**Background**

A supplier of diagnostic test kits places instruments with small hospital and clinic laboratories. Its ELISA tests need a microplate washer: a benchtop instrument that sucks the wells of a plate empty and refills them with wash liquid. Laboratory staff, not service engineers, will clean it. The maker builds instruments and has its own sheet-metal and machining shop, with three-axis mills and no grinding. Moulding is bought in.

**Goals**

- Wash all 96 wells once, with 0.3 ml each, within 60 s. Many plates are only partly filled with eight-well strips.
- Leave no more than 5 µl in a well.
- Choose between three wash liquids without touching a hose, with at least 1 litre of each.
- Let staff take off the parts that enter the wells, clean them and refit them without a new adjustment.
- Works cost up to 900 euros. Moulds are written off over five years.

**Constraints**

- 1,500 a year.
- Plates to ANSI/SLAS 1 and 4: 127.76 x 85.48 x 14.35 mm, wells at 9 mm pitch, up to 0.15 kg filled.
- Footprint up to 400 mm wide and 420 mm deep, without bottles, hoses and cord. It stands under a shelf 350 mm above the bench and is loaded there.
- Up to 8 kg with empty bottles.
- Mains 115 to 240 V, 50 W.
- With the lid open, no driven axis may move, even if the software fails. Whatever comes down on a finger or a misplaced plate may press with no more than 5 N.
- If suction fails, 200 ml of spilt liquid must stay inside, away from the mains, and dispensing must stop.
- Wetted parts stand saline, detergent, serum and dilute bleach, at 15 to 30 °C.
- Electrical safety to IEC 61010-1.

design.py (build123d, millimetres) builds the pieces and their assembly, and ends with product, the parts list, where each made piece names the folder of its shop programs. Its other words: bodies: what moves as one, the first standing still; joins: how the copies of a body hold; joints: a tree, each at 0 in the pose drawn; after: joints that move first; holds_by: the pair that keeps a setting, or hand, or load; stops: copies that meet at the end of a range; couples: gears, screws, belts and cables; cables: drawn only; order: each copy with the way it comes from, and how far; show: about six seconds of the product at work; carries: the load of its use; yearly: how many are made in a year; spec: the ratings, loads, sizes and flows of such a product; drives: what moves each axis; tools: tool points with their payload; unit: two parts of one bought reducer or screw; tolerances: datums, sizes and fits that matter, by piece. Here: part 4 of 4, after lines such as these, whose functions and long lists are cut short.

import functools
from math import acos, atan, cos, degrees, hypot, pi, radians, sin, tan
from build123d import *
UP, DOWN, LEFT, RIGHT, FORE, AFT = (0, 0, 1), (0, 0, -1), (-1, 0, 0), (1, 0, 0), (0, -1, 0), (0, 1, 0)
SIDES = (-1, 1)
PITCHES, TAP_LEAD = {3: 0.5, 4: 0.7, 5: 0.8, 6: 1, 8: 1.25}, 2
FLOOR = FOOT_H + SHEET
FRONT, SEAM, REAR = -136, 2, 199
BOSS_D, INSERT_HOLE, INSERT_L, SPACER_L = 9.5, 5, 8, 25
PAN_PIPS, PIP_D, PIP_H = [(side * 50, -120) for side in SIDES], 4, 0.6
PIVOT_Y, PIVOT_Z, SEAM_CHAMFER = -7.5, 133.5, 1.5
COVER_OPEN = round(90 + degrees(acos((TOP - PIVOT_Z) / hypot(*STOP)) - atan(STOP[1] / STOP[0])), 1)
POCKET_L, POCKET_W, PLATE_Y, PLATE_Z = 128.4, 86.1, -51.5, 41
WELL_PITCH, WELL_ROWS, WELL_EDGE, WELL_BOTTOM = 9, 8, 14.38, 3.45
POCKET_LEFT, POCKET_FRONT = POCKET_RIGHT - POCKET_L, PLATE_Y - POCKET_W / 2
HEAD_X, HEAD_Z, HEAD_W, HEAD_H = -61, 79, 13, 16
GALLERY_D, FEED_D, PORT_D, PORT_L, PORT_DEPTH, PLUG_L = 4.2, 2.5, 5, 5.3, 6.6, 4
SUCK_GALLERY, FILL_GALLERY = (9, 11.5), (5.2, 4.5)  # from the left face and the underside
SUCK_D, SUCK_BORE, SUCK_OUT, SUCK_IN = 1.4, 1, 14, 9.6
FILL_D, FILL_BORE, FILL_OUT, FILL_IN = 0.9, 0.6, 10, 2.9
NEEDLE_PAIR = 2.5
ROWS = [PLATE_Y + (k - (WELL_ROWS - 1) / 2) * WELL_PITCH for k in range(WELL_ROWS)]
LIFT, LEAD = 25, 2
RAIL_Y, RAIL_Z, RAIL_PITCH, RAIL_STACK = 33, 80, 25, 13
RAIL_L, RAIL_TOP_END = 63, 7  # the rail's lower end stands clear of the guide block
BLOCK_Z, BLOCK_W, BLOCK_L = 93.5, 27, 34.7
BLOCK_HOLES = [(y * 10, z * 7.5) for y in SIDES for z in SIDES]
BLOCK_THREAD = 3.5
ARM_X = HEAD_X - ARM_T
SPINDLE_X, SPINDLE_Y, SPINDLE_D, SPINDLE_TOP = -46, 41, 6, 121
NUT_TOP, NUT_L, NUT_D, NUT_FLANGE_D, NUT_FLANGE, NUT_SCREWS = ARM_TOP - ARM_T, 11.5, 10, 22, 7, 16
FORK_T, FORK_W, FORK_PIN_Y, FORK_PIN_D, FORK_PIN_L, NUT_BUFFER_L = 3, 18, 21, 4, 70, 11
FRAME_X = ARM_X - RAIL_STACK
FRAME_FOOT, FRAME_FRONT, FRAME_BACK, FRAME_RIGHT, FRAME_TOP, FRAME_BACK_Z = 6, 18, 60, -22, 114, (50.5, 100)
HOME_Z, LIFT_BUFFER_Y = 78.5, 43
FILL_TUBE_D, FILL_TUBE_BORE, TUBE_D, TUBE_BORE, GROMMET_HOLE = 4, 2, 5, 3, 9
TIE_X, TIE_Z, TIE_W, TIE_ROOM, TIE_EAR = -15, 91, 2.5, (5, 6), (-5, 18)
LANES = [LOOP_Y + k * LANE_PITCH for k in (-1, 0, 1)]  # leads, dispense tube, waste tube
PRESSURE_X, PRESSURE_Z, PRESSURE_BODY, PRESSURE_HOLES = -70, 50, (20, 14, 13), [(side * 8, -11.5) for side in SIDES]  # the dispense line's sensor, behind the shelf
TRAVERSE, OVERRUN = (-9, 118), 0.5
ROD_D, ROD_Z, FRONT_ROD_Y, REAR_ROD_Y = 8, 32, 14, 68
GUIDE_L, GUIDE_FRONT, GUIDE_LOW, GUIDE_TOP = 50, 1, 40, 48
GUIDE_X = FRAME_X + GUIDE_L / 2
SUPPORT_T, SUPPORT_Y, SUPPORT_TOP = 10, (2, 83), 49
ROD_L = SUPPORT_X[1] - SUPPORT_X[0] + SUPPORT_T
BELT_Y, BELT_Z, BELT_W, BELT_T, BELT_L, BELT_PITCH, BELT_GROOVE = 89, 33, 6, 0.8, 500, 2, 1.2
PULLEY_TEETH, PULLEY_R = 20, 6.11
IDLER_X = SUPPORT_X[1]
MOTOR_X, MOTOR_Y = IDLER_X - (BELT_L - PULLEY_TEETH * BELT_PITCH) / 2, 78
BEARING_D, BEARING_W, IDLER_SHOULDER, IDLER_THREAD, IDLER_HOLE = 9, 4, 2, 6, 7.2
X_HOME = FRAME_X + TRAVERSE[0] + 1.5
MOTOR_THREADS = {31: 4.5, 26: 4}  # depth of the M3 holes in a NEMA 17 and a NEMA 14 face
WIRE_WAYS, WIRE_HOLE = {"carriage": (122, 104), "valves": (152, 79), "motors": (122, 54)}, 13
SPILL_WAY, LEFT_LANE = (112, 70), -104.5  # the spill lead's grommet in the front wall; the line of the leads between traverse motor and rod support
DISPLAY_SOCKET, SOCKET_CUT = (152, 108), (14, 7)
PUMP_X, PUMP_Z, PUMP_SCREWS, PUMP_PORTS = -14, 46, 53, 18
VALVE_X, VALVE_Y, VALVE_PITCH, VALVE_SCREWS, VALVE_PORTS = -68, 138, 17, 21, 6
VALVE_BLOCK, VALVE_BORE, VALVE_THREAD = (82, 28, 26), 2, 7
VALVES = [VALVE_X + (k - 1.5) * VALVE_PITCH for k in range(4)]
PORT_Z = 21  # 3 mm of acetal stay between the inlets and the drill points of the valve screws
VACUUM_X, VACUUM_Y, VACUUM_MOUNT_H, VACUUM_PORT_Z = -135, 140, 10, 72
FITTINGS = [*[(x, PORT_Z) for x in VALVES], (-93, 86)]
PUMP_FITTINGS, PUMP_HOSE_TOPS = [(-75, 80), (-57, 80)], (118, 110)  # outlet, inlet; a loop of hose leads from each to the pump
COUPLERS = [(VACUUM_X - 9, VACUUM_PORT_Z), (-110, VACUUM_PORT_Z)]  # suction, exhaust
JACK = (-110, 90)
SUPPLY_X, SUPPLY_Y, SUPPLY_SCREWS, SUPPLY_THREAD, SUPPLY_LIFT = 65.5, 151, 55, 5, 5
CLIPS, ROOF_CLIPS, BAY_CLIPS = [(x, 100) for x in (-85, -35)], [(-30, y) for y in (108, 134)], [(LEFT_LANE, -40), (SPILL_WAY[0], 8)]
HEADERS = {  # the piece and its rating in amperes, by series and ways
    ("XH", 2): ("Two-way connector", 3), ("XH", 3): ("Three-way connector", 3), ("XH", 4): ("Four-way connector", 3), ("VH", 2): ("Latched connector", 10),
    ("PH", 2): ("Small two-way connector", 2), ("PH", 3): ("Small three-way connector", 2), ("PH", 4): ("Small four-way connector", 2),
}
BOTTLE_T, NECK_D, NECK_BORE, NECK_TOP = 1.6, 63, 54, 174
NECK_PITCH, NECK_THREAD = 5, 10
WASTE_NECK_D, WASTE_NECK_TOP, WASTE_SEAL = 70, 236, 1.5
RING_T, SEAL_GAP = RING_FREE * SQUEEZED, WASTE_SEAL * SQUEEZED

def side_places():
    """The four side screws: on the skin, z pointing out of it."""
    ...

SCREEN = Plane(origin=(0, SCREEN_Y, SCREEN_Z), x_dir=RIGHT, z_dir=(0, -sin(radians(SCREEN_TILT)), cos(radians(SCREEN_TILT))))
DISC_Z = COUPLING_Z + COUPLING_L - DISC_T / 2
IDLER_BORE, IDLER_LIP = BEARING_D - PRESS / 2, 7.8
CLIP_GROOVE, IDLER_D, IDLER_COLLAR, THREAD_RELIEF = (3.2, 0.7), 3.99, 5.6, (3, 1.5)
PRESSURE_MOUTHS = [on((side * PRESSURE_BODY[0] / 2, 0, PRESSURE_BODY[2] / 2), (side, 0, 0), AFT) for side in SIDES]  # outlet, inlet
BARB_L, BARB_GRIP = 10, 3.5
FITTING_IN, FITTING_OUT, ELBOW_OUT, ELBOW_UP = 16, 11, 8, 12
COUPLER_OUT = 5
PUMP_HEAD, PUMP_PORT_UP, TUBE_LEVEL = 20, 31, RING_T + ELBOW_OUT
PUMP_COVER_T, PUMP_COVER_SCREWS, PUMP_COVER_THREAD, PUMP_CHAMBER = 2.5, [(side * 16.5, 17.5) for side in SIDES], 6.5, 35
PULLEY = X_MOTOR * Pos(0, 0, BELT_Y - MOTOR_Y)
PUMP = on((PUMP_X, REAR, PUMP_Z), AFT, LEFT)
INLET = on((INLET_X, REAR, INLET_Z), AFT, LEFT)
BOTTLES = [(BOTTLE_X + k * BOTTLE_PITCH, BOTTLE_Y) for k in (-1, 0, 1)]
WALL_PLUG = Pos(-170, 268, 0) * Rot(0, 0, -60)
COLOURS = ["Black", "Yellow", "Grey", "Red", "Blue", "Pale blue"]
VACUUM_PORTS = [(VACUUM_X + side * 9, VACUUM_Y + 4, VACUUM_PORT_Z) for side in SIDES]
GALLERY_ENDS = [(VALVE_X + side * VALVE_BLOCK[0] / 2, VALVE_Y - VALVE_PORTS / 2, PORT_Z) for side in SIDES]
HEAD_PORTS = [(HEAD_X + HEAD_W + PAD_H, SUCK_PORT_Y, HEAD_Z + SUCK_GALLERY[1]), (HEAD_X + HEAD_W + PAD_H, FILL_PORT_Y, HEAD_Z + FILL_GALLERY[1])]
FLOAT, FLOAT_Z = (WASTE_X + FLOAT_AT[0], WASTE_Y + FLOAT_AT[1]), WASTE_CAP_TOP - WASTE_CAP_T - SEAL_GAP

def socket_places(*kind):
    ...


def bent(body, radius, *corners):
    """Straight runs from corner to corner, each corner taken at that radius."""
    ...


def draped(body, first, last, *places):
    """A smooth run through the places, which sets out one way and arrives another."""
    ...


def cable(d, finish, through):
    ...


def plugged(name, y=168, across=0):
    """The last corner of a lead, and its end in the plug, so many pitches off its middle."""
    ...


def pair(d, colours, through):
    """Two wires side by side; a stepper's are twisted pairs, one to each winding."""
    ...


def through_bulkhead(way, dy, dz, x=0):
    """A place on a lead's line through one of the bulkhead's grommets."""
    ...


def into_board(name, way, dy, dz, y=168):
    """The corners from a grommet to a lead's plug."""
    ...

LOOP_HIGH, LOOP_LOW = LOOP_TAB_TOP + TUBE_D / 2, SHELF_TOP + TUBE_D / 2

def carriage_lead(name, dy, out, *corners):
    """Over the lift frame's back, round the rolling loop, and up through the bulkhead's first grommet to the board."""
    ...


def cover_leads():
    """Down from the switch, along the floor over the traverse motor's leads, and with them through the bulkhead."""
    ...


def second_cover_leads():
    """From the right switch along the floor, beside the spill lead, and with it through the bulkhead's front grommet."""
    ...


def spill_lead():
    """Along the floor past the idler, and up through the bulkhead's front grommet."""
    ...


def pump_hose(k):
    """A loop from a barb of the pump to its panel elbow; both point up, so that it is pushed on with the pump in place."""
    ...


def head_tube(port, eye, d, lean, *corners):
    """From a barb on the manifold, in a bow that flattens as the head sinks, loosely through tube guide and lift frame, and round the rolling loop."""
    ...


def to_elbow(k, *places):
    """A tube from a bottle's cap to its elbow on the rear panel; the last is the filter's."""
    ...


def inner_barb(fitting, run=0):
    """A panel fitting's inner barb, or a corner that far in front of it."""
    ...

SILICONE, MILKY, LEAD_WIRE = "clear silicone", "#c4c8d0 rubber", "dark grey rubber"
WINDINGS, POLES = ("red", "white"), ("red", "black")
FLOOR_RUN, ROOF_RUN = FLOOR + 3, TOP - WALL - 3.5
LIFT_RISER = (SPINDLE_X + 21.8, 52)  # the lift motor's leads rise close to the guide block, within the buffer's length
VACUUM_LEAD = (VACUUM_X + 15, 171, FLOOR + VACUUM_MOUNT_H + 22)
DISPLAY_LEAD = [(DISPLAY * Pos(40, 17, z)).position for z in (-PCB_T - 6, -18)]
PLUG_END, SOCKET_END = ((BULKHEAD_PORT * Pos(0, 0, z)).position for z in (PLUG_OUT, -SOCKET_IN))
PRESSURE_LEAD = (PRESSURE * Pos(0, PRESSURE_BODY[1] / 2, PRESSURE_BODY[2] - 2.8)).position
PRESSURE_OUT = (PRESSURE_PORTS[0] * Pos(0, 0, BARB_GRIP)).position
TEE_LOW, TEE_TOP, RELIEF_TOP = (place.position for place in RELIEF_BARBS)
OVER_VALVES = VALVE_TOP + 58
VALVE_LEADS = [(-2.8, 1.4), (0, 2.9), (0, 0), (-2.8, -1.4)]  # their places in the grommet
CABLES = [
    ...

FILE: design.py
    *pair(2, WINDINGS, bent("frame", 7, (MOTOR_X + 8, MOTOR_Y - 38, 16), (MOTOR_X + 8, 32, 16), (LEFT_LANE, 32, FLOOR_RUN), (LEFT_LANE, 102, FLOOR_RUN), (-17, 102, FLOOR_RUN),
                            (-17, 124.5, FLOOR_RUN), through_bulkhead("motors", 2.5, -1.5, -17), *into_board("traverse motor", "motors", 2.5, -1.5))),
    cable(2, LEAD_WIRE, bent("frame", 7, (X_HOME + 7.5, REAR_ROD_Y, FLOOR_RUN), (-66, REAR_ROD_Y, FLOOR_RUN), (-66, 98, FLOOR_RUN), (-9, 98, FLOOR_RUN),
                             (-9, 119.5, FLOOR_RUN), through_bulkhead("motors", -2.5, -2.2, -9), *into_board("traverse home", "motors", -2.5, -2.2))),
    *pair(2, WINDINGS, bent("frame", 7, (PUMP_X - 10, REAR - 42, 56.3), through_bulkhead("motors", -0.8, 2.3, PUMP_X - 10), *into_board("pump motor", "motors", -0.8, 2.3))),
    *pair(1.5, POLES, bent("frame", 6, VACUUM_LEAD, (-102, *VACUUM_LEAD[1:]), through_bulkhead("valves", 2.4, -2.4, -102), *into_board("vacuum", "valves", 2.4, -2.4, 171))),
    *[wire for k, (x, (dy, dz)) in enumerate(zip(VALVES, VALVE_LEADS)) for wire in pair(1.2, POLES, bent(
        "frame", 4.2, (x, VALVE_Y + 7, 62), (x, WIRE_WAYS["valves"][0] + dy, 62), through_bulkhead("valves", dy, dz, x), *into_board(f"valve {k + 1}", "valves", dy, dz, 164 + 2 * k)))],
    *pair(1.2, POLES, bent("frame", 6, (JACK[0], REAR - 13, JACK[1]), through_bulkhead("valves", 3, 1, JACK[0]), *into_board("float", "valves", 3, 1, 171))),
    *pair(1.2, POLES, cover_leads()),
    *pair(1.2, POLES, second_cover_leads()),
    cable(2, LEAD_WIRE, spill_lead()),
    cable(2, LEAD_WIRE, bent("frame", 7, PRESSURE_LEAD, through_bulkhead("carriage", -3.8, -0.6, PRESSURE_X), *into_board("pressure", "carriage", -3.8, -0.6, 140))),
    # The display's lead hangs in two clips under the housing's top; its plug lies in front of the open top of the rear panel
    cable(3, LEAD_WIRE, bent("frame", 9, *DISPLAY_LEAD, (ROOF_CLIPS[0][0], DISPLAY_LEAD[1].Y, ROOF_RUN), (ROOF_CLIPS[0][0], PLUG_END.Y, ROOF_RUN),
                             (ROOF_CLIPS[0][0], PLUG_END.Y, PLUG_END.Z), PLUG_END)),
    cable(3, LEAD_WIRE, bent("frame", 9, SOCKET_END, (plugged("display")[1].X, *DISPLAY_SOCKET), *plugged("display", 170))),
    *pair(1.4, WINDINGS, bent("carriage", 4.2, (SPINDLE_X + 17.6, LIFT_RISER[1], 22), (*LIFT_RISER, 22), (*LIFT_RISER, ROD_Z))
          + carriage_lead("lift motor", -1.3, 0, (*LIFT_RISER, GUIDE_TOP), (*LIFT_RISER, 56), (TIE_X + 1.3, FRAME_BACK - 2.5, 78))),
    cable(2, LEAD_WIRE, carriage_lead("spindle", 1.7, 1.1, (SPINDLE_X + 7.5, FRAME_BACK - 2, DISC_Z), (TIE_X - 1.7, FRAME_BACK - 2, DISC_Z))),
    cable(2, LEAD_WIRE, carriage_lead("lift home", 1.7, -1.1, (ARM_X + 1, FRAME_BACK - 2, HOME_Z + 7.5), (ARM_X + 1, FRAME_BACK - 2, 94), (-52, FRAME_BACK - 2, 104))),
    # Liquid: bottle, panel elbow, selector valve, roller pump outside the rear panel, pressure sensor, lower gallery, short needles.
    # The grey line draws purge air from over the middle bottle's liquid. From the pressure sensor's tee, the relief valve leads back to the pump's inlet.
    cable(6, SILICONE, to_elbow(0, (-81, 269, 205), (-100, 262, 226), (-124, 250, 222), (-134, 238, 203), (-126, 224, 163), (-107, 213, 124), (-100, 217, 88), (-95, 213, 58))),
    cable(6, SILICONE, to_elbow(1, (43, 272, 225), (49, 262, 252), (66, 238, 247), (89, 226, 195), (90, 221, 156), (68, 218, 127), (10, 218, 110), (-48, 218, 100),
                                (-74, 217, 70))),
    cable(6, SILICONE, to_elbow(2, (66, 267, 214), (104, 258, 242), (143, 240, 236), (159, 228, 205), (148, 221, 167), (104, 219, 137), (30, 219, 100), (-36, 218, 89),
                                (-58, 216, 62))),
    cable(6, SILICONE, to_elbow(3, (165, 271, 203), (182, 265, 220), (204, 250, 213), (211, 234, 190), (188, 222, 158), (125, 219, 128), (40, 219, 90), (-20, 219, 84),
                                (-42, 212, 64))),
    *[cable(TUBE_D, SILICONE, bent("frame", 0, inner_barb(fitting), (fitting[0], VALVE_Y + VALVE_BLOCK[1] / 2 + 4, PORT_Z))) for fitting in FITTINGS[:4]],
    cable(TUBE_D, SILICONE, bent("frame", 15, Vector(GALLERY_ENDS[1]) + Vector(4, 0, 0), (-2, *GALLERY_ENDS[1][1:]), (-2, GALLERY_ENDS[1][1], OVER_VALVES),
                                 (PUMP_FITTINGS[1][0], 150, OVER_VALVES), inner_barb(PUMP_FITTINGS[1], 15), inner_barb(PUMP_FITTINGS[1]))),
    *[cable(TUBE_D, SILICONE, pump_hose(k)) for k in range(2)],
    cable(TUBE_D, SILICONE, bent("frame", 15, inner_barb(PUMP_FITTINGS[0], -0.5), inner_barb(PUMP_FITTINGS[0], 15), (PUMP_FITTINGS[0][0], 145, OVER_VALVES + 2),
                                 (TEE_TOP.X, TEE_TOP.Y, OVER_VALVES + 2), TEE_TOP)),
    cable(TUBE_D, SILICONE, bent("frame", 0, TEE_LOW, RELIEF_TOP)),
    cable(FILL_TUBE_D, MILKY, head_tube(1, 0, FILL_TUBE_D, 22, (-13, LANES[1], LOOP_LOW), (-13, PRESSURE_OUT.Y, PRESSURE_Z), PRESSURE_OUT)),
    # Waste: long needles, upper gallery, panel elbow, waste bottle. The vacuum pump draws the bottle's air through the filter outside the rear panel,
    # and blows it out through the silencer beside it.
    cable(TUBE_D, MILKY, head_tube(0, 1, TUBE_D, 0, (-22, LANES[2], LOOP_LOW), (-22, 118, LOOP_LOW), (-28, VALVE_Y, FITTINGS[4][1]),
                                   (FITTINGS[4][0], VALVE_Y, FITTINGS[4][1]), inner_barb(FITTINGS[4]))),
    cable(6, SILICONE, to_elbow(4, (289, 251, 288), (284, 231, 298), (274, 211, 283), (252, 206, 259), (211, 208, 221), (149, 212, 169), (87, 211, 147),
                                (0, 209, 130), (-45, 209, 127), (-78, 209, 123))),
    cable(6, SILICONE, to_elbow(5, (288, 264, 291), (301, 242, 298), (307, 220, 282), (292, 204, 256), (247, 197, 228), (198, 202, 189), (132, 208, 157),
                                (59, 212, 134), (-40, 217, 121), (-122, 221, 117))),
    *[cable(TUBE_D, SILICONE, bent("frame", 15, Vector(port) + Vector(0, 4, 0), Vector(port) + Vector(0, BARB_L + 6, 0), inner_barb(coupler, 14), inner_barb(coupler, 2)))
      for port, coupler in zip(VACUUM_PORTS, COUPLERS)],
    *pair(1.8, ("#77797c",) * 2, draped("frame", UP, FORE, (*FLOAT, FLOAT_Z + 12), (297, 263, 292), (291, 242, 301), (292, 220, 291),
                                        (278, 204, 269), (226, 202, 243), (164, 206, 188), (109, 207, 160), (45, 205, 141), (-20, 213, 134), (-70, 225, 121), (-104, 225, 96),
                                        (JACK[0], REAR + 13, JACK[1]))),
    cable(7, "black rubber", draped("frame", LEFT, -Plane(WALL_PLUG).x_dir, (INLET * Pos(28, -11.75, 14)).position, (66, 212, 52), (52, 212, 95),
                                    (72, 213, 130), (111, 214, 137), (148, 217, 118), (162, 222, 88), (141, 226, 66), (120, 226, 88), (114, 225, 126),
                                    (84, 225, 152), (52, 225, 144), (26, 226, 118), (21, 226, 45), (-15, 225, 7), (-115, 220, 6),
                                    (WALL_PLUG * Pos(35, 0, 18)).position)),
]

# ---------------------------------------------------------------- Product


def copies(name, count=1, first=1):
    return [f"{name}-{k}" for k in range(first, first + count)]


def put(what, way=None, travel=150, **more):
    what = [what] if isinstance(what, str) else what
    return {"put": what, **({"from": list(way), "travel": travel} if way else {}), **more}


def made(material, finish, folder=None, **more):
    return {"folder": folder, "material": material, "finish": finish, **more}


def bought(name, finish=None, material=None, grams=None, threads=None):
    given = {"bought": name, "finish": finish, "material": material, "grams": grams, "threads": threads}
    return {key: value for key, value in given.items() if value is not None}


def thread(male, d, start, way, length):
    return {"male": male, "d": d, "pitch": PITCHES[d], "from": list(start), "to": list(Vector(start) + Vector(way) * length)}


def neck_thread(male, d, lip):
    return [{"male": male, "d": d, "pitch": NECK_PITCH, "from": [0, 0, lip - 1], "to": [0, 0, lip - 1 - NECK_THREAD]}]


def face_threads(square):
    return [thread(False, 3, (x * square / 2, y * square / 2, 0), DOWN, MOTOR_THREADS[square]) for x in SIDES for y in SIDES]


BLUE, WHITE, BLACK_COAT, ZINC = "#2c4a7e plastic", "#f2f2ee plastic", "black paint", "zinc steel"
X_STEPPER = "NEMA 17 stepper motor 42 x 38, 1.8 degree, 0.3 Nm, 1 A"
Z_STEPPER = "NEMA 14 stepper motor 35 x 28, 1.8 degree, 0.1 Nm, 0.6 A"
ROLLER_PUMP = "peristaltic pump 150 ml/min with clear head cover, on a NEMA 17 stepper motor, 0.42 Nm, 1.1 A"
SCREW_SET, RAIL_SET = "lead screw Tr6x2 with flanged acetal nut", f"linear guide MGN12C, rail {RAIL_L} long and tapped from below, first hole {RAIL_TOP_END} from its top, with block"
BARB = bought("hose barb M5 for 3 mm tube, with sealing coat", WHITE, "PP", 0.3, [thread(True, 5, (0, 0, 0), DOWN, 4)])
WASTE_CLOSURE = "ported screw cap GL 70 for vacuum, with its captive silicone seal"
CABLE_TIE = bought("cable tie 2.5 x 100, trimmed", WHITE, "PA6", 0.1)
BARRIER = bought("slotted light barrier 5 V, 5 mm gap", "black plastic", "PC", 3)
FITTING_THREAD = [thread(True, 6, (0, 0, 0), DOWN, FITTING_IN - 7)]
PLASTIC_NUT = bought("ISO4035 M6", WHITE, "PP", 0.2)
SCREWS = {
    "ISO7380 M3x5": ["Traverse motor screw"], "ISO7380 M3x10": ["Lift sensor screw", "Supply screw"], "ISO7380 M3x12": ["Switch screw"],
    "ISO7380 M3x6": ["Guard screw", "Floor sensor screw", "Arm screw", "Head screw", "Bulkhead screw", "Pump screw", "Mount screw", "Inlet screw", "Board screw",
                     "Lid screw", "Shelf screw", "Tube guide screw", "Spill sensor screw", "Pressure sensor screw"],
    "ISO7380 M3x8": ["Rear cover screw", "Foot screw", "Frame screw", "Fork screw", "Pump cover screw"],
    "ISO7380 M4x6": ["Bracket screw", "Rail screw"], "ISO7380 M4x8": ["Housing screw", "Side screw"],
    "ISO4762 M3x8": ["Clamp screw", "Lift motor screw"], "ISO4762 M3x14": ["Valve screw"], "ISO4762 M3x20": ["Slider screw"], "ISO4762 M3x30": ["Valve block screw"],
    "ISO4762 M4x45": ["Support bolt"], "ISO4026 M3x4": ["Pulley set screw", "Coupling set screw"], "ISO4026 M4x10": ["Rod set screw"],
    "TAPPING 2.9x9.5": ["Display screw", "Console screw"], "ISO2338 2.5x6": ["Rest pin", "Frame pin", "Rail pin", "Block pin", "Head pin"],
}
LOCKED = ["Side screw", "Bracket screw", "Frame screw", "Rail screw", "Traverse motor screw", "Arm screw", "Head screw", "Pump screw", "Mount screw",
          "Lift motor screw", "Slider screw", "Clamp screw", "Bulkhead screw", "Rod set screw", "Pulley set screw", "Coupling set screw", "Fork screw",
          "Tube guide screw", "Shelf screw"]
HARDWARE = {
    "CLINCH M3": ["Small floor nut", "Panel nut", "Foot nut", "Pump nut", "Lid nut", "Shelf nut"], "CLINCH M4": ["Side nut", "Floor nut"],
    "INSERT M4x8": ["Boss insert"], "INSERT M3x4": ["Head insert"], "STANDOFF M3x8": ["Board standoff"], "STANDOFF M3x25": ["Switch standoff"], "STUD M4x12": ["Earth stud"],
    "ISO10511 M3": ["Lift sensor nut"], "ISO4032 M4": ["Earth nut"], "ISO4035 M8x1": ["Socket nut"],
    "DIN6799 3.2": ["Idler clip"], "BEARING 684 2RS": ["Idler inner ring", "Idler outer ring"], "FOOT 6x2": ["Lift buffer"], "JACK 5.5x2.1": ["Level socket"],
}
PIECES = {
    "Housing": made("ABS V0", "#d4d5d2 plastic"),
    "Console": made("ABS V0", BLUE),
    "Rear cover": made("ABS V0", BLUE),
    "Cover": made("PC", "clear #9a9db8 plastic"),
    "Plate tray": made("ABS", "#1c1c24 plastic"),
    "Drip pan": made("ABS", "#d4d5d2 plastic"),
    "Hinge block": made("PA6-GF30", "#d4d5d2 plastic"),
    "Display gasket": made("foam", "black foam"),
    "Chassis": made("galvanised steel DX51D", BLACK_COAT),
    "Bulkhead": made("steel DC01", ZINC),
    "Electrics lid": made("steel DC01", ZINC),
    "Loop shelf": made("steel DC01", ZINC),
    "Tube guide": made("steel DC01", BLACK_COAT),
    "Lift fork": made("acetal (POM)", "black plastic"),
    "Motor bracket": made("steel DC01", ZINC),
    "Splash guard": made("steel DC01", BLACK_COAT),
    "Belt clamp": made("steel DC01", ZINC),
    "Lift frame": made("steel DC01", BLACK_COAT),
    "Head arm": made("stainless steel 304", "stainless steel"),
    "Rod support": made("aluminium 6061-T6", "black anodised aluminium", threads=[thread(False, 4, (0, SUPPORT_Y[1], BELT_Z), FORE, IDLER_HOLE)]),
    "Guide block": made("aluminium 6061-T6", "black anodised aluminium"),
    "Slider": made("acetal (POM)", "black plastic"),
    "Idler wheel": made("aluminium 6061-T6", "aluminium"),
    "Idler shaft": made("stainless steel 303", "stainless steel", threads=[thread(True, 4, (0, 0, -THREAD_RELIEF[1]), DOWN, IDLER_THREAD - THREAD_RELIEF[1])]),
    "Slotted coupling": made("aluminium 6061-T6", "black anodised aluminium"),
    "Manifold": made("PVC", WHITE),
    "Aspirate needle": made("stainless steel 316", "stainless steel"),
    "Dispense needle": made("stainless steel 316", "stainless steel"),
    "Valve block": made("acetal (POM)", WHITE),
    "Main board": made("FR4", "green"),
    **{name: bought(f"{size} A2" + " with nylon patch" * (name in LOCKED), "stainless steel", "stainless steel 304") for size, names in SCREWS.items() for name in names},
    **{name: bought(size) for size, names in HARDWARE.items() for name in names},
    "Touch display": bought("240 x 64 graphic LCD module with touch panel and serial interface, 5 V 1 W", "#6d7084 plastic", "glass", 130),
    "Supply bottle": bought("rectangular laboratory bottle 1.3 l, GL 63", "#dcdccf plastic", "HDPE", threads=neck_thread(True, NECK_D, NECK_TOP)),
    "Supply cap": bought("vented screw cap GL 63 with one port", WHITE, "PP", threads=neck_thread(False, NECK_D, 0)),
    "Twin cap": bought("vented screw cap GL 63 with two ports", WHITE, "PP", threads=neck_thread(False, NECK_D, 0)),
    "Waste bottle": bought("heavy-wall vacuum bottle 2 l, GL 70", "#dededc plastic", "PP", threads=neck_thread(True, WASTE_NECK_D, WASTE_NECK_TOP)),
    "Waste cap": bought(WASTE_CLOSURE, WHITE, "PP", threads=neck_thread(False, WASTE_NECK_D, -SEAL_GAP)),
    "Waste seal": bought(WASTE_CLOSURE, "white rubber", "silicone"),
    "Deck spacer": bought(f"hexagon spacer M4 x {SPACER_L}, male and female", "brass", "brass", 8,
                          [thread(True, 4, (0, 0, SPACER_L), UP, 6), thread(False, 4, (0, 0, 0), UP, 10)]),
    "Hinge pin": bought("grooved pin 3 x 16, grooved over half its length, hardened stainless", "stainless steel", "stainless steel 420"),
    "Hinge screw": bought("flange-head thread-forming screw for plastics 3 x 10, A2", "stainless steel", "stainless steel 304",
                          threads=[{**thread(True, 3, (0, 0, 0), DOWN, 10), "pitch": -1.12}]),
    "Levelling pin": bought("eccentric locating pin 4, nose 2.5, throw 0.5, slotted head", "stainless steel", "stainless steel 303"),
    "Fork pin": bought(f"ground stainless shaft {FORK_PIN_D} h6 x {FORK_PIN_L}", "stainless steel", "stainless steel 420"),
    "Nut buffer": bought(f"rubber buffer sleeve 6 x 9.5 x {NUT_BUFFER_L}", "black rubber", "rubber NBR", 0.6),
    "Supply spacer": bought("spacer sleeve 3.4 x 12 x 5", "aluminium", "aluminium"),
    "Earth washer": bought("serrated lock washer DIN 6798 A 4.3", ZINC, "spring steel"),
    "Carriage tie": CABLE_TIE, "Shelf tie": CABLE_TIE,
    "Tube clamp": bought("snap clamp for tube of 4 to 5 mm", WHITE, "PA6", 0.1),
    "Dispense clamp": bought("snap clamp for tube of 3 to 4 mm", WHITE, "PA6", 0.1),
    "Cable clip": bought("self-adhesive cable clip 12 x 10", WHITE, "PA6", 0.3),
    "Rubber foot": bought("screw-on rubber foot 20 x 8 with steel washer", "black rubber", "rubber", 3),
    "Guide rod": bought(f"ground stainless shaft 8 h6 x {ROD_L:.0f}", "stainless steel", "stainless steel 420"),
    "Guide bush": bought("flanged polymer plain bearing 8 x 10 x 10, bore E10 when pressed into H7", "#d8c873 plastic", "acetal (POM)", 0.6),
    "Traverse buffer": bought("rubber buffer ring 8 x 14 x 4", "black rubber", "rubber NBR", 0.5),
    "Traverse motor": bought(X_STEPPER, "blackened steel", "steel", 275, face_threads(31)),
    "Traverse rotor": bought(X_STEPPER, "steel", "steel", 9),
    "Drive pulley": bought("GT2 pulley, 20 teeth, 5 mm bore", "aluminium", "aluminium", 6, [thread(False, 3, (8, 0, 7.5), LEFT, 5.5)]),
    "Toothed belt": bought("GT2 toothed belt, 2 mm pitch, 6 wide, 500 long", "black rubber", "rubber CR", 4),
    "Traverse home sensor": BARRIER, "Lift home sensor": BARRIER, "Spindle sensor": BARRIER,
    "Cover switch": bought("flat reed switch 23 x 14 x 6, normally open, 10 to 15 AT, 50 V 0.5 A", "black plastic", "PBT-GF30", 4),
    "Cover magnet": bought("self-adhesive neodymium bar magnet 20 x 5 x 3, N42, poles at its ends, epoxy coated", "#9a9db8 plastic", "steel", 2.3),
    "Spill sensor": bought("capacitive liquid sensor 5 V for plastic walls to 5 mm, potted", "black plastic", "ABS", 5),
    "Pressure sensor": bought("flow-through pressure sensor for liquids 0 to 2 bar, 5 V, output 0.5 to 4.5 V, two M5 ports", "black plastic", "PPS-GF40", 8,
                              [thread(False, 5, mouth.position, -Plane(mouth).z_dir, PORT_L) for mouth in PRESSURE_MOUTHS]),
    "Lift motor": bought(Z_STEPPER, "blackened steel", "steel", 135, face_threads(26)),
    "Lift rotor": bought(Z_STEPPER, "steel", "steel", 6),
    "Lead screw": bought(SCREW_SET, "stainless steel", "stainless steel 304", 11),
    "Lift nut": bought(SCREW_SET, WHITE, "acetal (POM)", 3.5, [thread(False, 3, (0, side * NUT_SCREWS / 2, 0), DOWN, NUT_FLANGE) for side in SIDES]),
    "Lift rail": bought(RAIL_SET, "steel", "stainless steel 420", 42, [thread(False, 4, (0, k * RAIL_PITCH, 0), UP, 6.5) for k in (-1, 0, 1)]),
    "Rail block": bought(RAIL_SET, "steel", "stainless steel 420", 34, [thread(False, 3, (x, y, RAIL_STACK), DOWN, BLOCK_THREAD) for x, y in BLOCK_HOLES]),
    "Gallery plug": bought("slotted blanking plug M5 x 4 with sealing coat", WHITE, "PP", 0.1, [thread(True, 5, (0, 0, 0), DOWN, PLUG_L)]),
    "Head barb": BARB, "Inlet barb": BARB, "Outlet barb": BARB, "Vacuum barb": BARB,
    "Sensor tee": bought("swivel tee M5 with two barbs for 3 mm tube, with sealing coat", WHITE, "PP", 0.8, [thread(True, 5, (0, 0, 0), DOWN, 4)]),
    "Relief valve": bought("relief valve 1 bar, M5 to swivel elbow for 3 mm tube, with EPDM seal and Hastelloy spring", WHITE, "PP", 1.5,
                           [thread(True, 5, (0, 0, 0), DOWN, 4)]),
    "Dispense barb": {**BARB, "bought": "hose barb M5 for 2 mm tube, with sealing coat"},
    "Grommet": bought("rubber grommet for a 13 mm hole in 1.5 mm sheet", "black rubber", "rubber NBR", 0.6),
    "Guide grommet": bought("rubber grommet for a 9 mm hole in 1.5 mm sheet", "black rubber", "rubber NBR", 0.3),
    "Frame grommet": bought("rubber grommet for a 9 mm hole in 2 mm sheet", "black rubber", "rubber NBR", 0.3),

    "Dispense pump": bought(ROLLER_PUMP, "#3c3f44 plastic", "steel", 390, [thread(False, 3, (x, y, PUMP_HEAD), DOWN, PUMP_COVER_THREAD) for x, y in PUMP_COVER_SCREWS]),
    "Pump cover": bought(ROLLER_PUMP, "clear", "PC", 5),
    "Pump rotor": bought(ROLLER_PUMP, WHITE, "steel", 38),
    "Selector valve": bought("2/2 solenoid isolation valve 24 V 2.5 W, normally shut, 16 wide, with EPDM face seal", "black plastic", "PPS-GF40", 45),
    "Vacuum pump": bought("diaphragm vacuum pump 24 V 12 W, 10 l/min, with suppressed motor", "#55585c plastic", "aluminium", 300,
                          [thread(False, 5, (side * 9, 4, VACUUM_PORT_Z - FLOOR - VACUUM_MOUNT_H), FORE, 6) for side in SIDES]),
    "Pump mount": bought("rubber bobbin mount 10 x 10, M3 male and female", "black rubber", "rubber NR", 2,
                         [thread(True, 3, (0, 0, 0), DOWN, 5), thread(False, 3, (0, 0, VACUUM_MOUNT_H), DOWN, 5.5)]),
    "Air filter": bought("hydrophobic PTFE membrane filter 50 mm, 0.2 um, M5 to swivel elbow", WHITE, "PP", 12, [thread(True, 5, (0, 0, 0), DOWN, 6)]),
    "Panel coupler": bought("panel-mount coupler M8, M5 port to barb for 3 mm tube", WHITE, "PP", 0.8,
                            [thread(True, 8, (0, 0, 0), DOWN, FITTING_IN - 7), thread(False, 5, (0, 0, COUPLER_OUT), DOWN, 6)]),
    "Silencer": bought("sintered silencer M5", "brass", "brass", 4, [thread(True, 5, (0, 0, 0), DOWN, 4)]),
    "Panel elbow": bought("panel-mount elbow M6 for 3 mm tube", WHITE, "PP", 1, FITTING_THREAD),
    "Cap fitting": bought("panel-mount straight fitting M6 for 3 mm tube", WHITE, "PP", 0.6, FITTING_THREAD),
    "Elbow nut": PLASTIC_NUT, "Fitting nut": PLASTIC_NUT, **{name: bought("ISO4035 M8", WHITE, "PP", 0.4) for name in ("Float nut", "Coupler nut")},
    **{f"{name} ring": bought("coloured silicone sealing washer 6 x 10 x 2.5", f"{tint} rubber", "silicone", 0.15)
       for name, tint in zip([*COLOURS, "White"], ("black", "#e6cf6a", "#77797c", "#d8303c", "#35508f", "#a9c4e0", "white"))},
    "Dip tube": bought("silicone dip tube 3 x 6 with strainer", "white rubber", "silicone", 6),
    "Drop tube": bought("silicone tube 3 x 6, 50 long", "white rubber", "silicone", 1.2),
    "Float seal": bought("silicone sealing washer 8 x 13 x 1.5", "white rubber", "silicone", 0.15),
    "Float switch": bought("reed float switch 50 V 0.5 A, M8 stem", WHITE, "PP", 12, [thread(True, 8, (0, 0, 0), UP, 9)]),
    "Power supply": bought("enclosed power supply 100-240 V to 24 V 2.2 A 53 W", "aluminium", "aluminium", 230,
                           [thread(False, 3, (side * SUPPLY_SCREWS / 2, 0, 0), UP, SUPPLY_THREAD) for side in SIDES]),
    "Mains inlet": bought("IEC C14 mains inlet with two-pole rocker switch and 5 x 20 slow fuse, 250 V 2 A", "black plastic", "PA6 V0", 35),
    "Cord connector": bought("angled IEC C13 connector of the mains cord, 250 V 10 A", "black plastic", "PVC", 30),
    "Mains plug": bought("CEE 7/7 plug of the mains cord, 250 V 16 A", "black plastic", "PVC", 45),
    "Earth terminal": bought("crimp ring terminal M4", "tin", "copper", 1),
    "Level plug": bought("barrel plug 5.5 x 2.1", "black plastic", "PVC", 3),
    "Display socket": bought("snap-in panel receptacle, 4 ways, 3 mm pitch, 5 A", "black plastic", "PA6 V0", 1.5),
    "Display plug": bought("keyed and latched plug, 4 ways, 3 mm pitch, 5 A", "black plastic", "PA6 V0", 1.5),
    **{name: bought(f"JST {series} header and keyed plug, {ways} ways, {amps} A", "#eeeadc plastic", "PA6", round(amps * ways / 15, 1))
       for (series, ways), (name, amps) in HEADERS.items()},
}
for name, piece in PIECES.items():
    if "folder" in piece:
        piece["folder"] = name.lower().replace(" ", "_")

CONNECTORS = [copy for kind, (name, _) in HEADERS.items() for copy in copies(name, len(socket_places(*kind)))]
CLINCHED = [*copies("Floor nut", 6), *copies("Small floor nut", 14), *copies("Foot nut", 4), *copies("Panel nut", 6), *copies("Pump nut", 2), *copies("Side nut", 4),
            *copies("Board standoff", 4), *copies("Switch standoff", 4), *copies("Earth stud", 2)]
NEEDLES = copies("Aspirate needle", WELL_ROWS) + copies("Dispense needle", WELL_ROWS)
CAPS = ["Supply cap-1", "Twin cap-1", "Supply cap-2"]
SIDE_WAYS = [tuple(round(v, 4) for v in Plane(place).z_dir) for place in side_places()]
SCREEN_IN = tuple(round(-v, 4) for v in SCREEN.z_dir)


def cap_steps(cap, fittings, dip=None):
    steps = [put(cap)]
    for k in fittings:
        steps += [put(f"{COLOURS[k]} ring-2", UP, 30), put(f"Cap fitting-{k + 1}", UP, 30), put(f"Fitting nut-{k + 1}", DOWN, 60)]
    return steps + ([put(f"Dip tube-{dip}", DOWN, 30)] if dip else [])


ORDER = [
    put("Chassis-1"),
    put([*copies("Floor nut", 6), *copies("Small floor nut", 14)], DOWN, 20), put(copies("Switch standoff", 4), DOWN, 30), put(copies("Foot nut", 4), UP, 20),
    put([*copies("Panel nut", 6), *copies("Pump nut", 2)], FORE, 8),
    *[put(f"Side nut-{k + 1}", [-v for v in way], 20) for k, way in enumerate(SIDE_WAYS)],
    put([*copies("Board standoff", 4), *copies("Earth stud", 2)], AFT, 20),
    put(copies("Rubber foot", 4), DOWN, 20), put(copies("Foot screw", 4), DOWN, 20),
    *[put(copies(name, 2, first), FORE, 30) for name, first in (("Earth washer", 1), ("Earth terminal", 1), ("Earth washer", 3), ("Earth nut", 1))],
    put([*(f"{name} ring-1" for name in COLOURS[:5]), *copies("White ring", 2), *copies("Panel coupler", 2), "Level socket-1", "Mains inlet-1"], AFT, 50),
    put([*copies("Panel elbow", 7), *copies("Inlet screw", 2)], AFT, 30),
    put([*copies("Elbow nut", 7), *copies("Coupler nut", 2), "Socket nut-1"], FORE, 30),
    {"group": "board", "steps": [put("Main board-1"), put(CONNECTORS, FORE, 20)]},
    put("@board", FORE, 40), put(copies("Board screw", 4), FORE, 30),
    put(copies("Supply spacer", 2), UP), put("Power supply-1", path=[[0, -60, 0], [0, 0, 140]]), put(copies("Supply screw", 2), DOWN, 20),
    {"group": "bulkhead", "steps": [put("Bulkhead-1"), put(copies("Lid nut", 2), AFT, 20), put([*copies("Grommet", 3), "Display socket-1"], LEFT, 20),
                                    put("Grommet-4", FORE, 20)]},
    put("@bulkhead", UP), put(copies("Bulkhead screw", 2), UP),
    {"group": "vacuum", "steps": [put("Vacuum pump-1"), put(copies("Vacuum barb", 2), AFT, 20)]},
    put(copies("Pump mount", 4), UP), put("@vacuum", path=[[0, -10, 0], [0, 0, 140]]), put(copies("Mount screw", 4), UP),
    put(["Traverse home sensor-1", "Spill sensor-1", *copies("Cover switch", 2)], UP),
    put([*copies("Floor sensor screw", 2), *copies("Spill sensor screw", 2), *copies("Switch screw", 4)], UP), put(copies("Cable clip", 2, 5), UP),
    {"group": "lift", "steps": [
        put("Lift frame-1"), put("Lift buffer-2", DOWN, 20), put(copies("Frame grommet", 2), AFT, 20),
        put(["Lift home sensor-1", "Spindle sensor-1"], FORE, 60), put(copies("Lift sensor screw", 4), FORE, 60), put(copies("Lift sensor nut", 4), AFT, 20),
        put(copies("Rail pin", 2), LEFT, 20), put(["Lift rail-1", "Rail block-1"], path=[[3, 0, 0], [0, -60, 0]]), put(copies("Rail screw", 3), LEFT, 20),
        {"group": "arm", "steps": [put("Head arm-1"), put([*copies("Block pin", 2), "Head pin-1"], RIGHT, 20)]},
        put("@arm", path=[[0, -8, 0], [80, 0, 0]]), put(copies("Arm screw", 4), RIGHT, 60)]},
    {"group": "carriage", "steps": [
        put("Guide block-1"), put("Guide bush-1", LEFT, 20), put("Guide bush-2", RIGHT, 20), put("Slider-1", DOWN, 30), put(copies("Slider screw", 2), DOWN, 40),
        put(["Lift motor-1", "Lift rotor-1"], DOWN, 40), put(copies("Lift motor screw", 4), UP, 30), put("Slotted coupling-1", UP, 30),
        put(copies("Frame pin", 2), LEFT, 20), put("Fork pin-1", UP, 30),
        {"group": "spindle", "steps": [put(["Lead screw-1", "Lift nut-1"]), put("Lift fork-1", DOWN, 60), put(copies("Fork screw", 2), DOWN, 60), put("Nut buffer-1", DOWN, 30)]},
        put("@spindle", UP, 60),
        put(copies("Coupling set screw", 2), RIGHT, 30), put("Lift buffer-1", UP, 90),
        put("@lift", LEFT, 90), put(copies("Frame screw", 2), LEFT, 20),
        {"group": "tube guide", "steps": [put("Tube guide-1"), put(copies("Guide grommet", 2), FORE, 20)]},
        put("@tube guide", RIGHT, 40), put(copies("Tube guide screw", 2), RIGHT, 20),
        put(copies("Guide rod", 2), RIGHT, 220), put("Traverse buffer-1", LEFT, 30), put("Traverse buffer-2", RIGHT, 30),
        put("Rod support-1", LEFT, 30), put("Rod support-2", RIGHT, 30), put(copies("Rod set screw", 4), UP, 30),
        put("Idler shaft-1", AFT, 30),
        {"group": "idler", "steps": [put("Idler wheel-1"), put(["Idler inner ring-1", "Idler outer ring-1"], AFT, 20),
                                     put(["Idler inner ring-2", "Idler outer ring-2"], AFT, 20)]},
        put("@idler", AFT, 30), put("Idler clip-1", DOWN, 20)]},
    put("@carriage", UP), put(copies("Support bolt", 4), UP),
    {"group": "motor", "steps": [put("Motor bracket-1"), put(["Traverse motor-1", "Traverse rotor-1"], FORE, 40), put(copies("Traverse motor screw", 4), AFT, 40),
                                 put("Drive pulley-1", AFT, 30), put("Pulley set screw-1", UP, 30)]},
    put("@motor", UP), put(copies("Bracket screw", 2), UP),
    # The belt is endless: it is slipped over both wheels with the motor bracket slid in, and the bracket is then drawn out
    put("Toothed belt-1", in_place="wound"), put("Belt clamp-1", UP), put(copies("Clamp screw", 2), UP),
    {"group": "shelf", "steps": [put("Loop shelf-1"), put(copies("Shelf nut", 2), FORE, 50), put("Pressure sensor-1", AFT, 30), put(copies("Pressure sensor screw", 2), AFT, 30),
                                 put("Dispense barb-2", RIGHT, 30)]},
    put(copies("Cable clip", 2), AFT, 20), put("@shelf", path=[[0, 45, 0], [0, 0, 140]]), put(copies("Shelf screw", 2), UP),
    put(["Dispense pump-1", "Pump rotor-1", "Pump cover-1"], AFT, 80), put([*copies("Pump screw", 2), *copies("Pump cover screw", 2)], AFT, 30),
    {"group": "valves", "steps": [put("Valve block-1"), put("Gallery plug-5", LEFT, 20), put("Outlet barb-1", RIGHT, 20), put("Relief valve-1", FORE, 20), put(copies("Inlet barb", 4), AFT, 20),
                                  put(copies("Selector valve", 4), UP, 20), put(copies("Valve screw", 8), UP, 60)]},
    put("@valves", UP), put(copies("Valve block screw", 2), UP), put("Sensor tee-1", LEFT, 20),
    put([*copies("Carriage tie", 4), *copies("Shelf tie", 3)], in_place="tied"), put(["Tube clamp-3", "Dispense clamp-2"], UP, 20), put(copies("Tube clamp", 3, 4), LEFT, 20),
    put("Electrics lid-1", UP, 30), put(copies("Lid screw", 2), FORE, 30),
    put("Splash guard-1", FORE, 160), put(copies("Guard screw", 2), UP),
    {"group": "head", "steps": [put("Manifold-1"), put(NEEDLES, DOWN, 20), put(copies("Gallery plug", 2), FORE, 20), put(copies("Gallery plug", 2, 3), AFT, 20),
                                put(copies("Head insert", 2), LEFT, 20), put(["Head barb-1", "Dispense barb-1", *copies("Rest pin", 2)], RIGHT, 20)]},
    put("Levelling pin-1", LEFT, 20), put("@head", path=[[5, 0, 0], [0, 0, 90]]), put(copies("Head screw", 2), LEFT, 30), put("Dispense clamp-1", AFT, 15),
    {"group": "console", "steps": [put("Console-1"), put("Display gasket-1", SCREEN_IN, 30), put("Touch display-1", SCREEN_IN, 30),
                                   put(copies("Display screw", 4), SCREEN_IN, 30)]},
    *[{"group": f"hinge {k}", "steps": [put(f"Hinge block-{k}"), put(f"Hinge pin-{k}", way, 20)]} for k, way in ((1, LEFT), (2, RIGHT))],
    {"group": "lid", "steps": [put("Cover-1"), put(copies("Cover magnet", 2), AFT, 20), put("@hinge 1", path=[[-9, 0, 0], [0, 30, 0]]), put("@hinge 2", path=[[9, 0, 0], [0, 30, 0]])]},
    {"group": "housing", "steps": [put("Housing-1"), put(copies("Boss insert", 2), DOWN, 60), put(copies("Deck spacer", 2), DOWN, 60),
                                   put("@console", UP, 30), put(copies("Console screw", 4), DOWN, 150), put(copies("Cable clip", 2, 3), DOWN, 150),
                                   put("Plate tray-1", path=[[0, 0, 13.5], [0, -140, 0]]), put("@lid", path=[[0, -2, 4], [0, 0, 90]]),
                                   put(copies("Hinge screw", 2), AFT, 220)]},
    put("@housing", path=[[0, 0, 0.3], [0, -345, 0]]),
    put(copies("Housing screw", 2), DOWN, 30), *[put(f"Side screw-{k + 1}", way, 20) for k, way in enumerate(SIDE_WAYS)],
    # Tubes and leads are laid as their ends go in. With the housing on, the needles are levelled on a setting plate in the tray, and the eccentric pin is locked
    put("Display plug-1", path=[[-10, 0, 0], [0, 60, 0]]),
    put("Rear cover-1", AFT, 40), put(copies("Rear cover screw", 4), AFT, 20), put(["Cord connector-1", "Level plug-1", "Silencer-1", "Pale blue ring-1"], AFT, 30),
    put(["Air filter-1", *copies("Tube clamp", 2)], AFT, 30), put("Drip pan-1", path=[[0, 0, PIP_H + 0.1], [0, -150, 0]]),
    put("Mains plug-1", UP, 50),
    put([*copies("Supply bottle", 3), "Waste bottle-1"], UP, 250),
    *[{"group": f"cap {k + 1}", "steps": cap_steps(CAPS[k], fittings, k + 1)} for k, fittings in enumerate(([0], [1, 2], [3]))],
    *[put(f"@cap {k + 1}", UP, 190) for k in range(len(BOTTLES))],
    {"group": "waste cap", "steps": [*cap_steps(["Waste cap-1", "Waste seal-1"], [4, 5]), put("Drop tube-1", DOWN, 60), put("Float seal-1", DOWN, 60),
                                     put("Float switch-1", DOWN, 80), put("Float nut-1", UP, 30)]},
    put("@waste cap", UP, 100),
]

FIRST_COLUMN = POCKET_LEFT + (POCKET_L - 127.76) / 2 + WELL_EDGE - HEAD_X - SUCK_GALLERY[0] + NEEDLE_PAIR / 2
WELL_DIP = PLATE_Z + WELL_BOTTOM + 0.4 - (HEAD_Z - SUCK_OUT)
WELL_RIM, WELL_CLEAR = WELL_DIP + 9, WELL_DIP + 14
DOSE = 3.2 * 360  # eight wells of 0.3 ml, at 0.75 ml a turn


def wash(column, count, travel, sink):
    """One column: travel, sink to empty the wells, rise to their rims and fill them, lift clear."""
    return [{"move": {"traverse": FIRST_COLUMN + column * WELL_PITCH}, "seconds": travel}, {"move": {"lift": WELL_DIP}, "seconds": sink},
            {"move": {"lift": WELL_RIM, "dispense": count * DOSE}, "seconds": 1}, {"move": {"lift": WELL_CLEAR}, "seconds": 0.3}]


product = {
    "name": "Benchtop ELISA microplate washer with a two-axis wash head",
    "yearly": 1500,
    "pieces": PIECES,
    "bodies": {
        "frame": ["Chassis-1"],
        "cover": ["Cover-1", *copies("Cover magnet", 2)],
        "carriage": ["Guide block-1", *copies("Guide bush", 2), "Slider-1", *copies("Slider screw", 2), "Belt clamp-1", *copies("Clamp screw", 2), "Lift motor-1",
                     *copies("Lift motor screw", 4), "Lift frame-1", *copies("Frame screw", 2), "Lift rail-1", *copies("Rail screw", 3), *copies("Lift buffer", 2),
                     "Lift home sensor-1", "Spindle sensor-1", *copies("Lift sensor screw", 4), *copies("Lift sensor nut", 4), *copies("Frame grommet", 2),
                     *copies("Carriage tie", 4), *copies("Frame pin", 2), *copies("Rail pin", 2), "Fork pin-1", "Tube guide-1", *copies("Tube guide screw", 2),
                     *copies("Guide grommet", 2)],
        "nut": ["Lift nut-1", "Lift fork-1", *copies("Fork screw", 2)],
        "head": ["Head arm-1", "Rail block-1", *copies("Arm screw", 4), "Manifold-1", *NEEDLES, *copies("Gallery plug", 4),
                 "Head barb-1", "Dispense barb-1", "Dispense clamp-1", *copies("Rest pin", 2), *copies("Head insert", 2), *copies("Head screw", 2),
                 *copies("Block pin", 2), "Head pin-1", "Levelling pin-1"],
        "pulley": ["Traverse rotor-1", "Drive pulley-1", "Pulley set screw-1"],
        "idler": ["Idler wheel-1", *copies("Idler outer ring", 2)],
        "spindle": ["Lift rotor-1", "Slotted coupling-1", *copies("Coupling set screw", 2), "Lead screw-1", "Nut buffer-1"],
        "rollers": ["Pump rotor-1"],
    },
    "joins": [
        *[[name, "Chassis-1", "press"] for name in CLINCHED],  # self-clinching, like the lid nuts: the sheet flows into an undercut
        *[[name, "Bulkhead-1", "press"] for name in copies("Lid nut", 2)], *[[name, "Loop shelf-1", "press"] for name in copies("Shelf nut", 2)],
        *[[name, "Guide block-1", "press"] for name in (*copies("Frame pin", 2), "Fork pin-1")],
        *[[name, "Lift frame-1", "press"] for name in copies("Rail pin", 2)],
        *[[name, "Head arm-1", "press"] for name in (*copies("Block pin", 2), "Head pin-1")],
        ["Levelling pin-1", "Head arm-1", "glue"], ["Nut buffer-1", "Lead screw-1", "press"], *[[name, "Cover-1", "glue"] for name in copies("Cover magnet", 2)],
        *[[name, "Housing-1", "press"] for name in copies("Boss insert", 2)],  # knurled and set with heat
        *[[name, "Manifold-1", "press"] for name in copies("Head insert", 2)],  # knurled and set with heat
        *[[name, "Manifold-1", "glue"] for name in (*NEEDLES, *copies("Rest pin", 2))],
        *[[f"Hinge pin-{k}", f"Hinge block-{k}", "press"] for k in (1, 2)],  # the pin's three raised grooves grip; they aren't drawn
        *[[name, "Guide block-1", "press"] for name in copies("Guide bush", 2)],
        *[[name, "Guide rod-2", "press"] for name in copies("Traverse buffer", 2)],
        *[[name, "Idler wheel-1", "press"] for name in copies("Idler outer ring", 2)],
        *[[name, "Bulkhead-1", "snap"] for name in (*copies("Grommet", 4), "Display socket-1")],
        *[[name, "Tube guide-1", "snap"] for name in copies("Guide grommet", 2)],
        *[[name, "Lift frame-1", "snap"] for name in copies("Frame grommet", 2)],
        *[[name, "Main board-1", "solder"] for name in CONNECTORS],  # only the header is soldered; its plug pulls out
        # The tubes are stretched over their barbs
        *[[f"Dip tube-{k + 1}", f"Cap fitting-{fitting}", "press"] for k, fitting in enumerate((1, 2, 4))], ["Drop tube-1", "Cap fitting-5", "press"],
        ["Display gasket-1", "Console-1", "glue"], ["Lift buffer-1", "Guide block-1", "glue"], ["Lift buffer-2", "Lift frame-1", "glue"],
        ["Idler clip-1", "Idler shaft-1", "snap"], *[[name, "Lift frame-1", "tie"] for name in copies("Carriage tie", 4)],
        *[[name, "Loop shelf-1", "tie"] for name in copies("Shelf tie", 3)],
        *[[name, "Chassis-1", "glue"] for name in copies("Cable clip", 2) + copies("Cable clip", 2, 5)], *[[name, "Housing-1", "glue"] for name in copies("Cable clip", 2, 3)],
        # Plugged in by hand and held by their contacts
        ["Cord connector-1", "Mains inlet-1", "press"], ["Level plug-1", "Level socket-1", "press"],
        ["Display plug-1", "Display socket-1", "snap"],
        *[[f"Tube clamp-{k + 1}", barb, "snap"] for k, barb in enumerate(("Dispense pump-1", "Panel elbow-6", "Panel elbow-6", "Sensor tee-1", "Sensor tee-1", "Relief valve-1"))],
        *[[f"Dispense clamp-{k}", f"Dispense barb-{k}", "snap"] for k in (1, 2)],
        ["Plate tray-1", "Housing-1", "rests"], ["Drip pan-1", "Chassis-1", "rests"],
    ],
    "joints": [
        {"name": "traverse", "type": "slide", "on": "frame", "moves": "carriage", "at": [GUIDE_X, REAR_ROD_Y, ROD_Z], "axis": RIGHT, "range": TRAVERSE},
        {"name": "lift", "type": "slide", "on": "carriage", "moves": "nut", "at": [SPINDLE_X, SPINDLE_Y, NUT_TOP], "axis": UP, "range": [-LIFT, 0]},
        # The arm only lies on the lift nut: wherever the needles meet something, the nut runs on, and no more than the head's weight is on them
        {"name": "overrun", "type": "slide", "on": "nut", "moves": "head", "at": [FRAME_X + 5, RAIL_Y, BLOCK_Z], "axis": UP, "range": [0, LIFT + 1], "after": {"lift": -LIFT},
         "holds_by": "load"},
        {"name": "dispense", "type": "hinge", "on": "frame", "moves": "rollers", "at": PUMP.position, "axis": FORE},
        {"name": "cover", "type": "hinge", "on": "frame", "moves": "cover", "at": [0, PIVOT_Y, PIVOT_Z], "axis": LEFT, "range": [0, COVER_OPEN]},
        {"name": "traverse rotor", "type": "hinge", "on": "frame", "moves": "pulley", "at": PULLEY.position, "axis": AFT},
        {"name": "idler", "type": "hinge", "on": "frame", "moves": "idler", "at": [IDLER_X, BELT_Y, BELT_Z], "axis": AFT},
        {"name": "lift rotor", "type": "hinge", "on": "carriage", "moves": "spindle", "at": [SPINDLE_X, SPINDLE_Y, GUIDE_LOW], "axis": UP},
    ],
    "stops": [*[{"joint": "cover", "at": at, "between": ["Cover-1", "Housing-1"]} for at in (0, COVER_OPEN)],
              {"joint": "overrun", "at": 0, "between": ["Head arm-1", "Lift nut-1"]}],
    "couples": [
        {"follows": "traverse rotor", "drive": "traverse", "ratio": 360 / (PULLEY_TEETH * BELT_PITCH), "between": ["Drive pulley-1", "Belt clamp-1"],
         "belt": "Toothed belt-1"},
        {"follows": "idler", "drive": "traverse rotor", "between": ["Idler wheel-1", "Drive pulley-1"], "belt": "Toothed belt-1"},
        {"follows": "lift rotor", "drive": "lift", "ratio": -360 / LEAD, "between": ["Lead screw-1", "Lift nut-1"], "unit": True},
    ],
    "drives": [
        {"joint": "traverse", "by": ["Traverse motor-1", "Traverse rotor-1"], "rated": 25, "peak": 40, "speed": 100, "brake": False},
        # The lift's forces act upward only; the head sinks by its weight
        {"joint": "lift", "by": ["Lift motor-1", "Lift rotor-1"], "rated": 40, "peak": 80, "speed": 20, "brake": False},
        {"joint": "dispense", "by": ["Dispense pump-1", "Pump rotor-1"], "rated": 0.3, "peak": 0.42, "speed": 1200, "brake": False},
    ],
    "tools": [{"on": "Manifold-1", "at": [HEAD_X + SUCK_GALLERY[0], PLATE_Y, HEAD_Z], "payload_kg": 0.05}],
    "carries": [{"on": ["Plate tray-1"], "newtons": 1.5}],  # a filled plate
    "tolerances": {"Idler wheel": {"features": [{"at": [IDLER_BORE / 2, 0, BEARING_W], "size": [-0.006, 0.006]}]}},
    "cables": CABLES,
    "order": ORDER,
    "show": [*[{"move": {"cover": angle}, "seconds": 0.6} for angle in (COVER_OPEN, 0)], *wash(0, 1, 0.2, 1.1), *wash(11, 2, 1, 0.7),
             {"move": {"traverse": 0, "lift": 0}, "seconds": 1.2}],
    "spec": {"grams": 6800, "volts": 230, "watts": 50, "flows": [
        {"of": "water", "bar": 1, "in": Vector(HEAD_PORTS[1]) + Vector(BARB_L - 1, 0, 0),
         "out": [HEAD_X + SUCK_GALLERY[0] - NEEDLE_PAIR, ROWS[0], HEAD_Z - FILL_OUT + 1], "bore": 0.5},
        # This one is a suction, at most that far under the air's pressure
        {"of": "water", "bar": 0.7, "in": [HEAD_X + SUCK_GALLERY[0], ROWS[0], HEAD_Z - SUCK_OUT + 1], "out": Vector(HEAD_PORTS[0]) + Vector(BARB_L - 1, 0, 0),
         "bore": 0.9},
    ]},
}
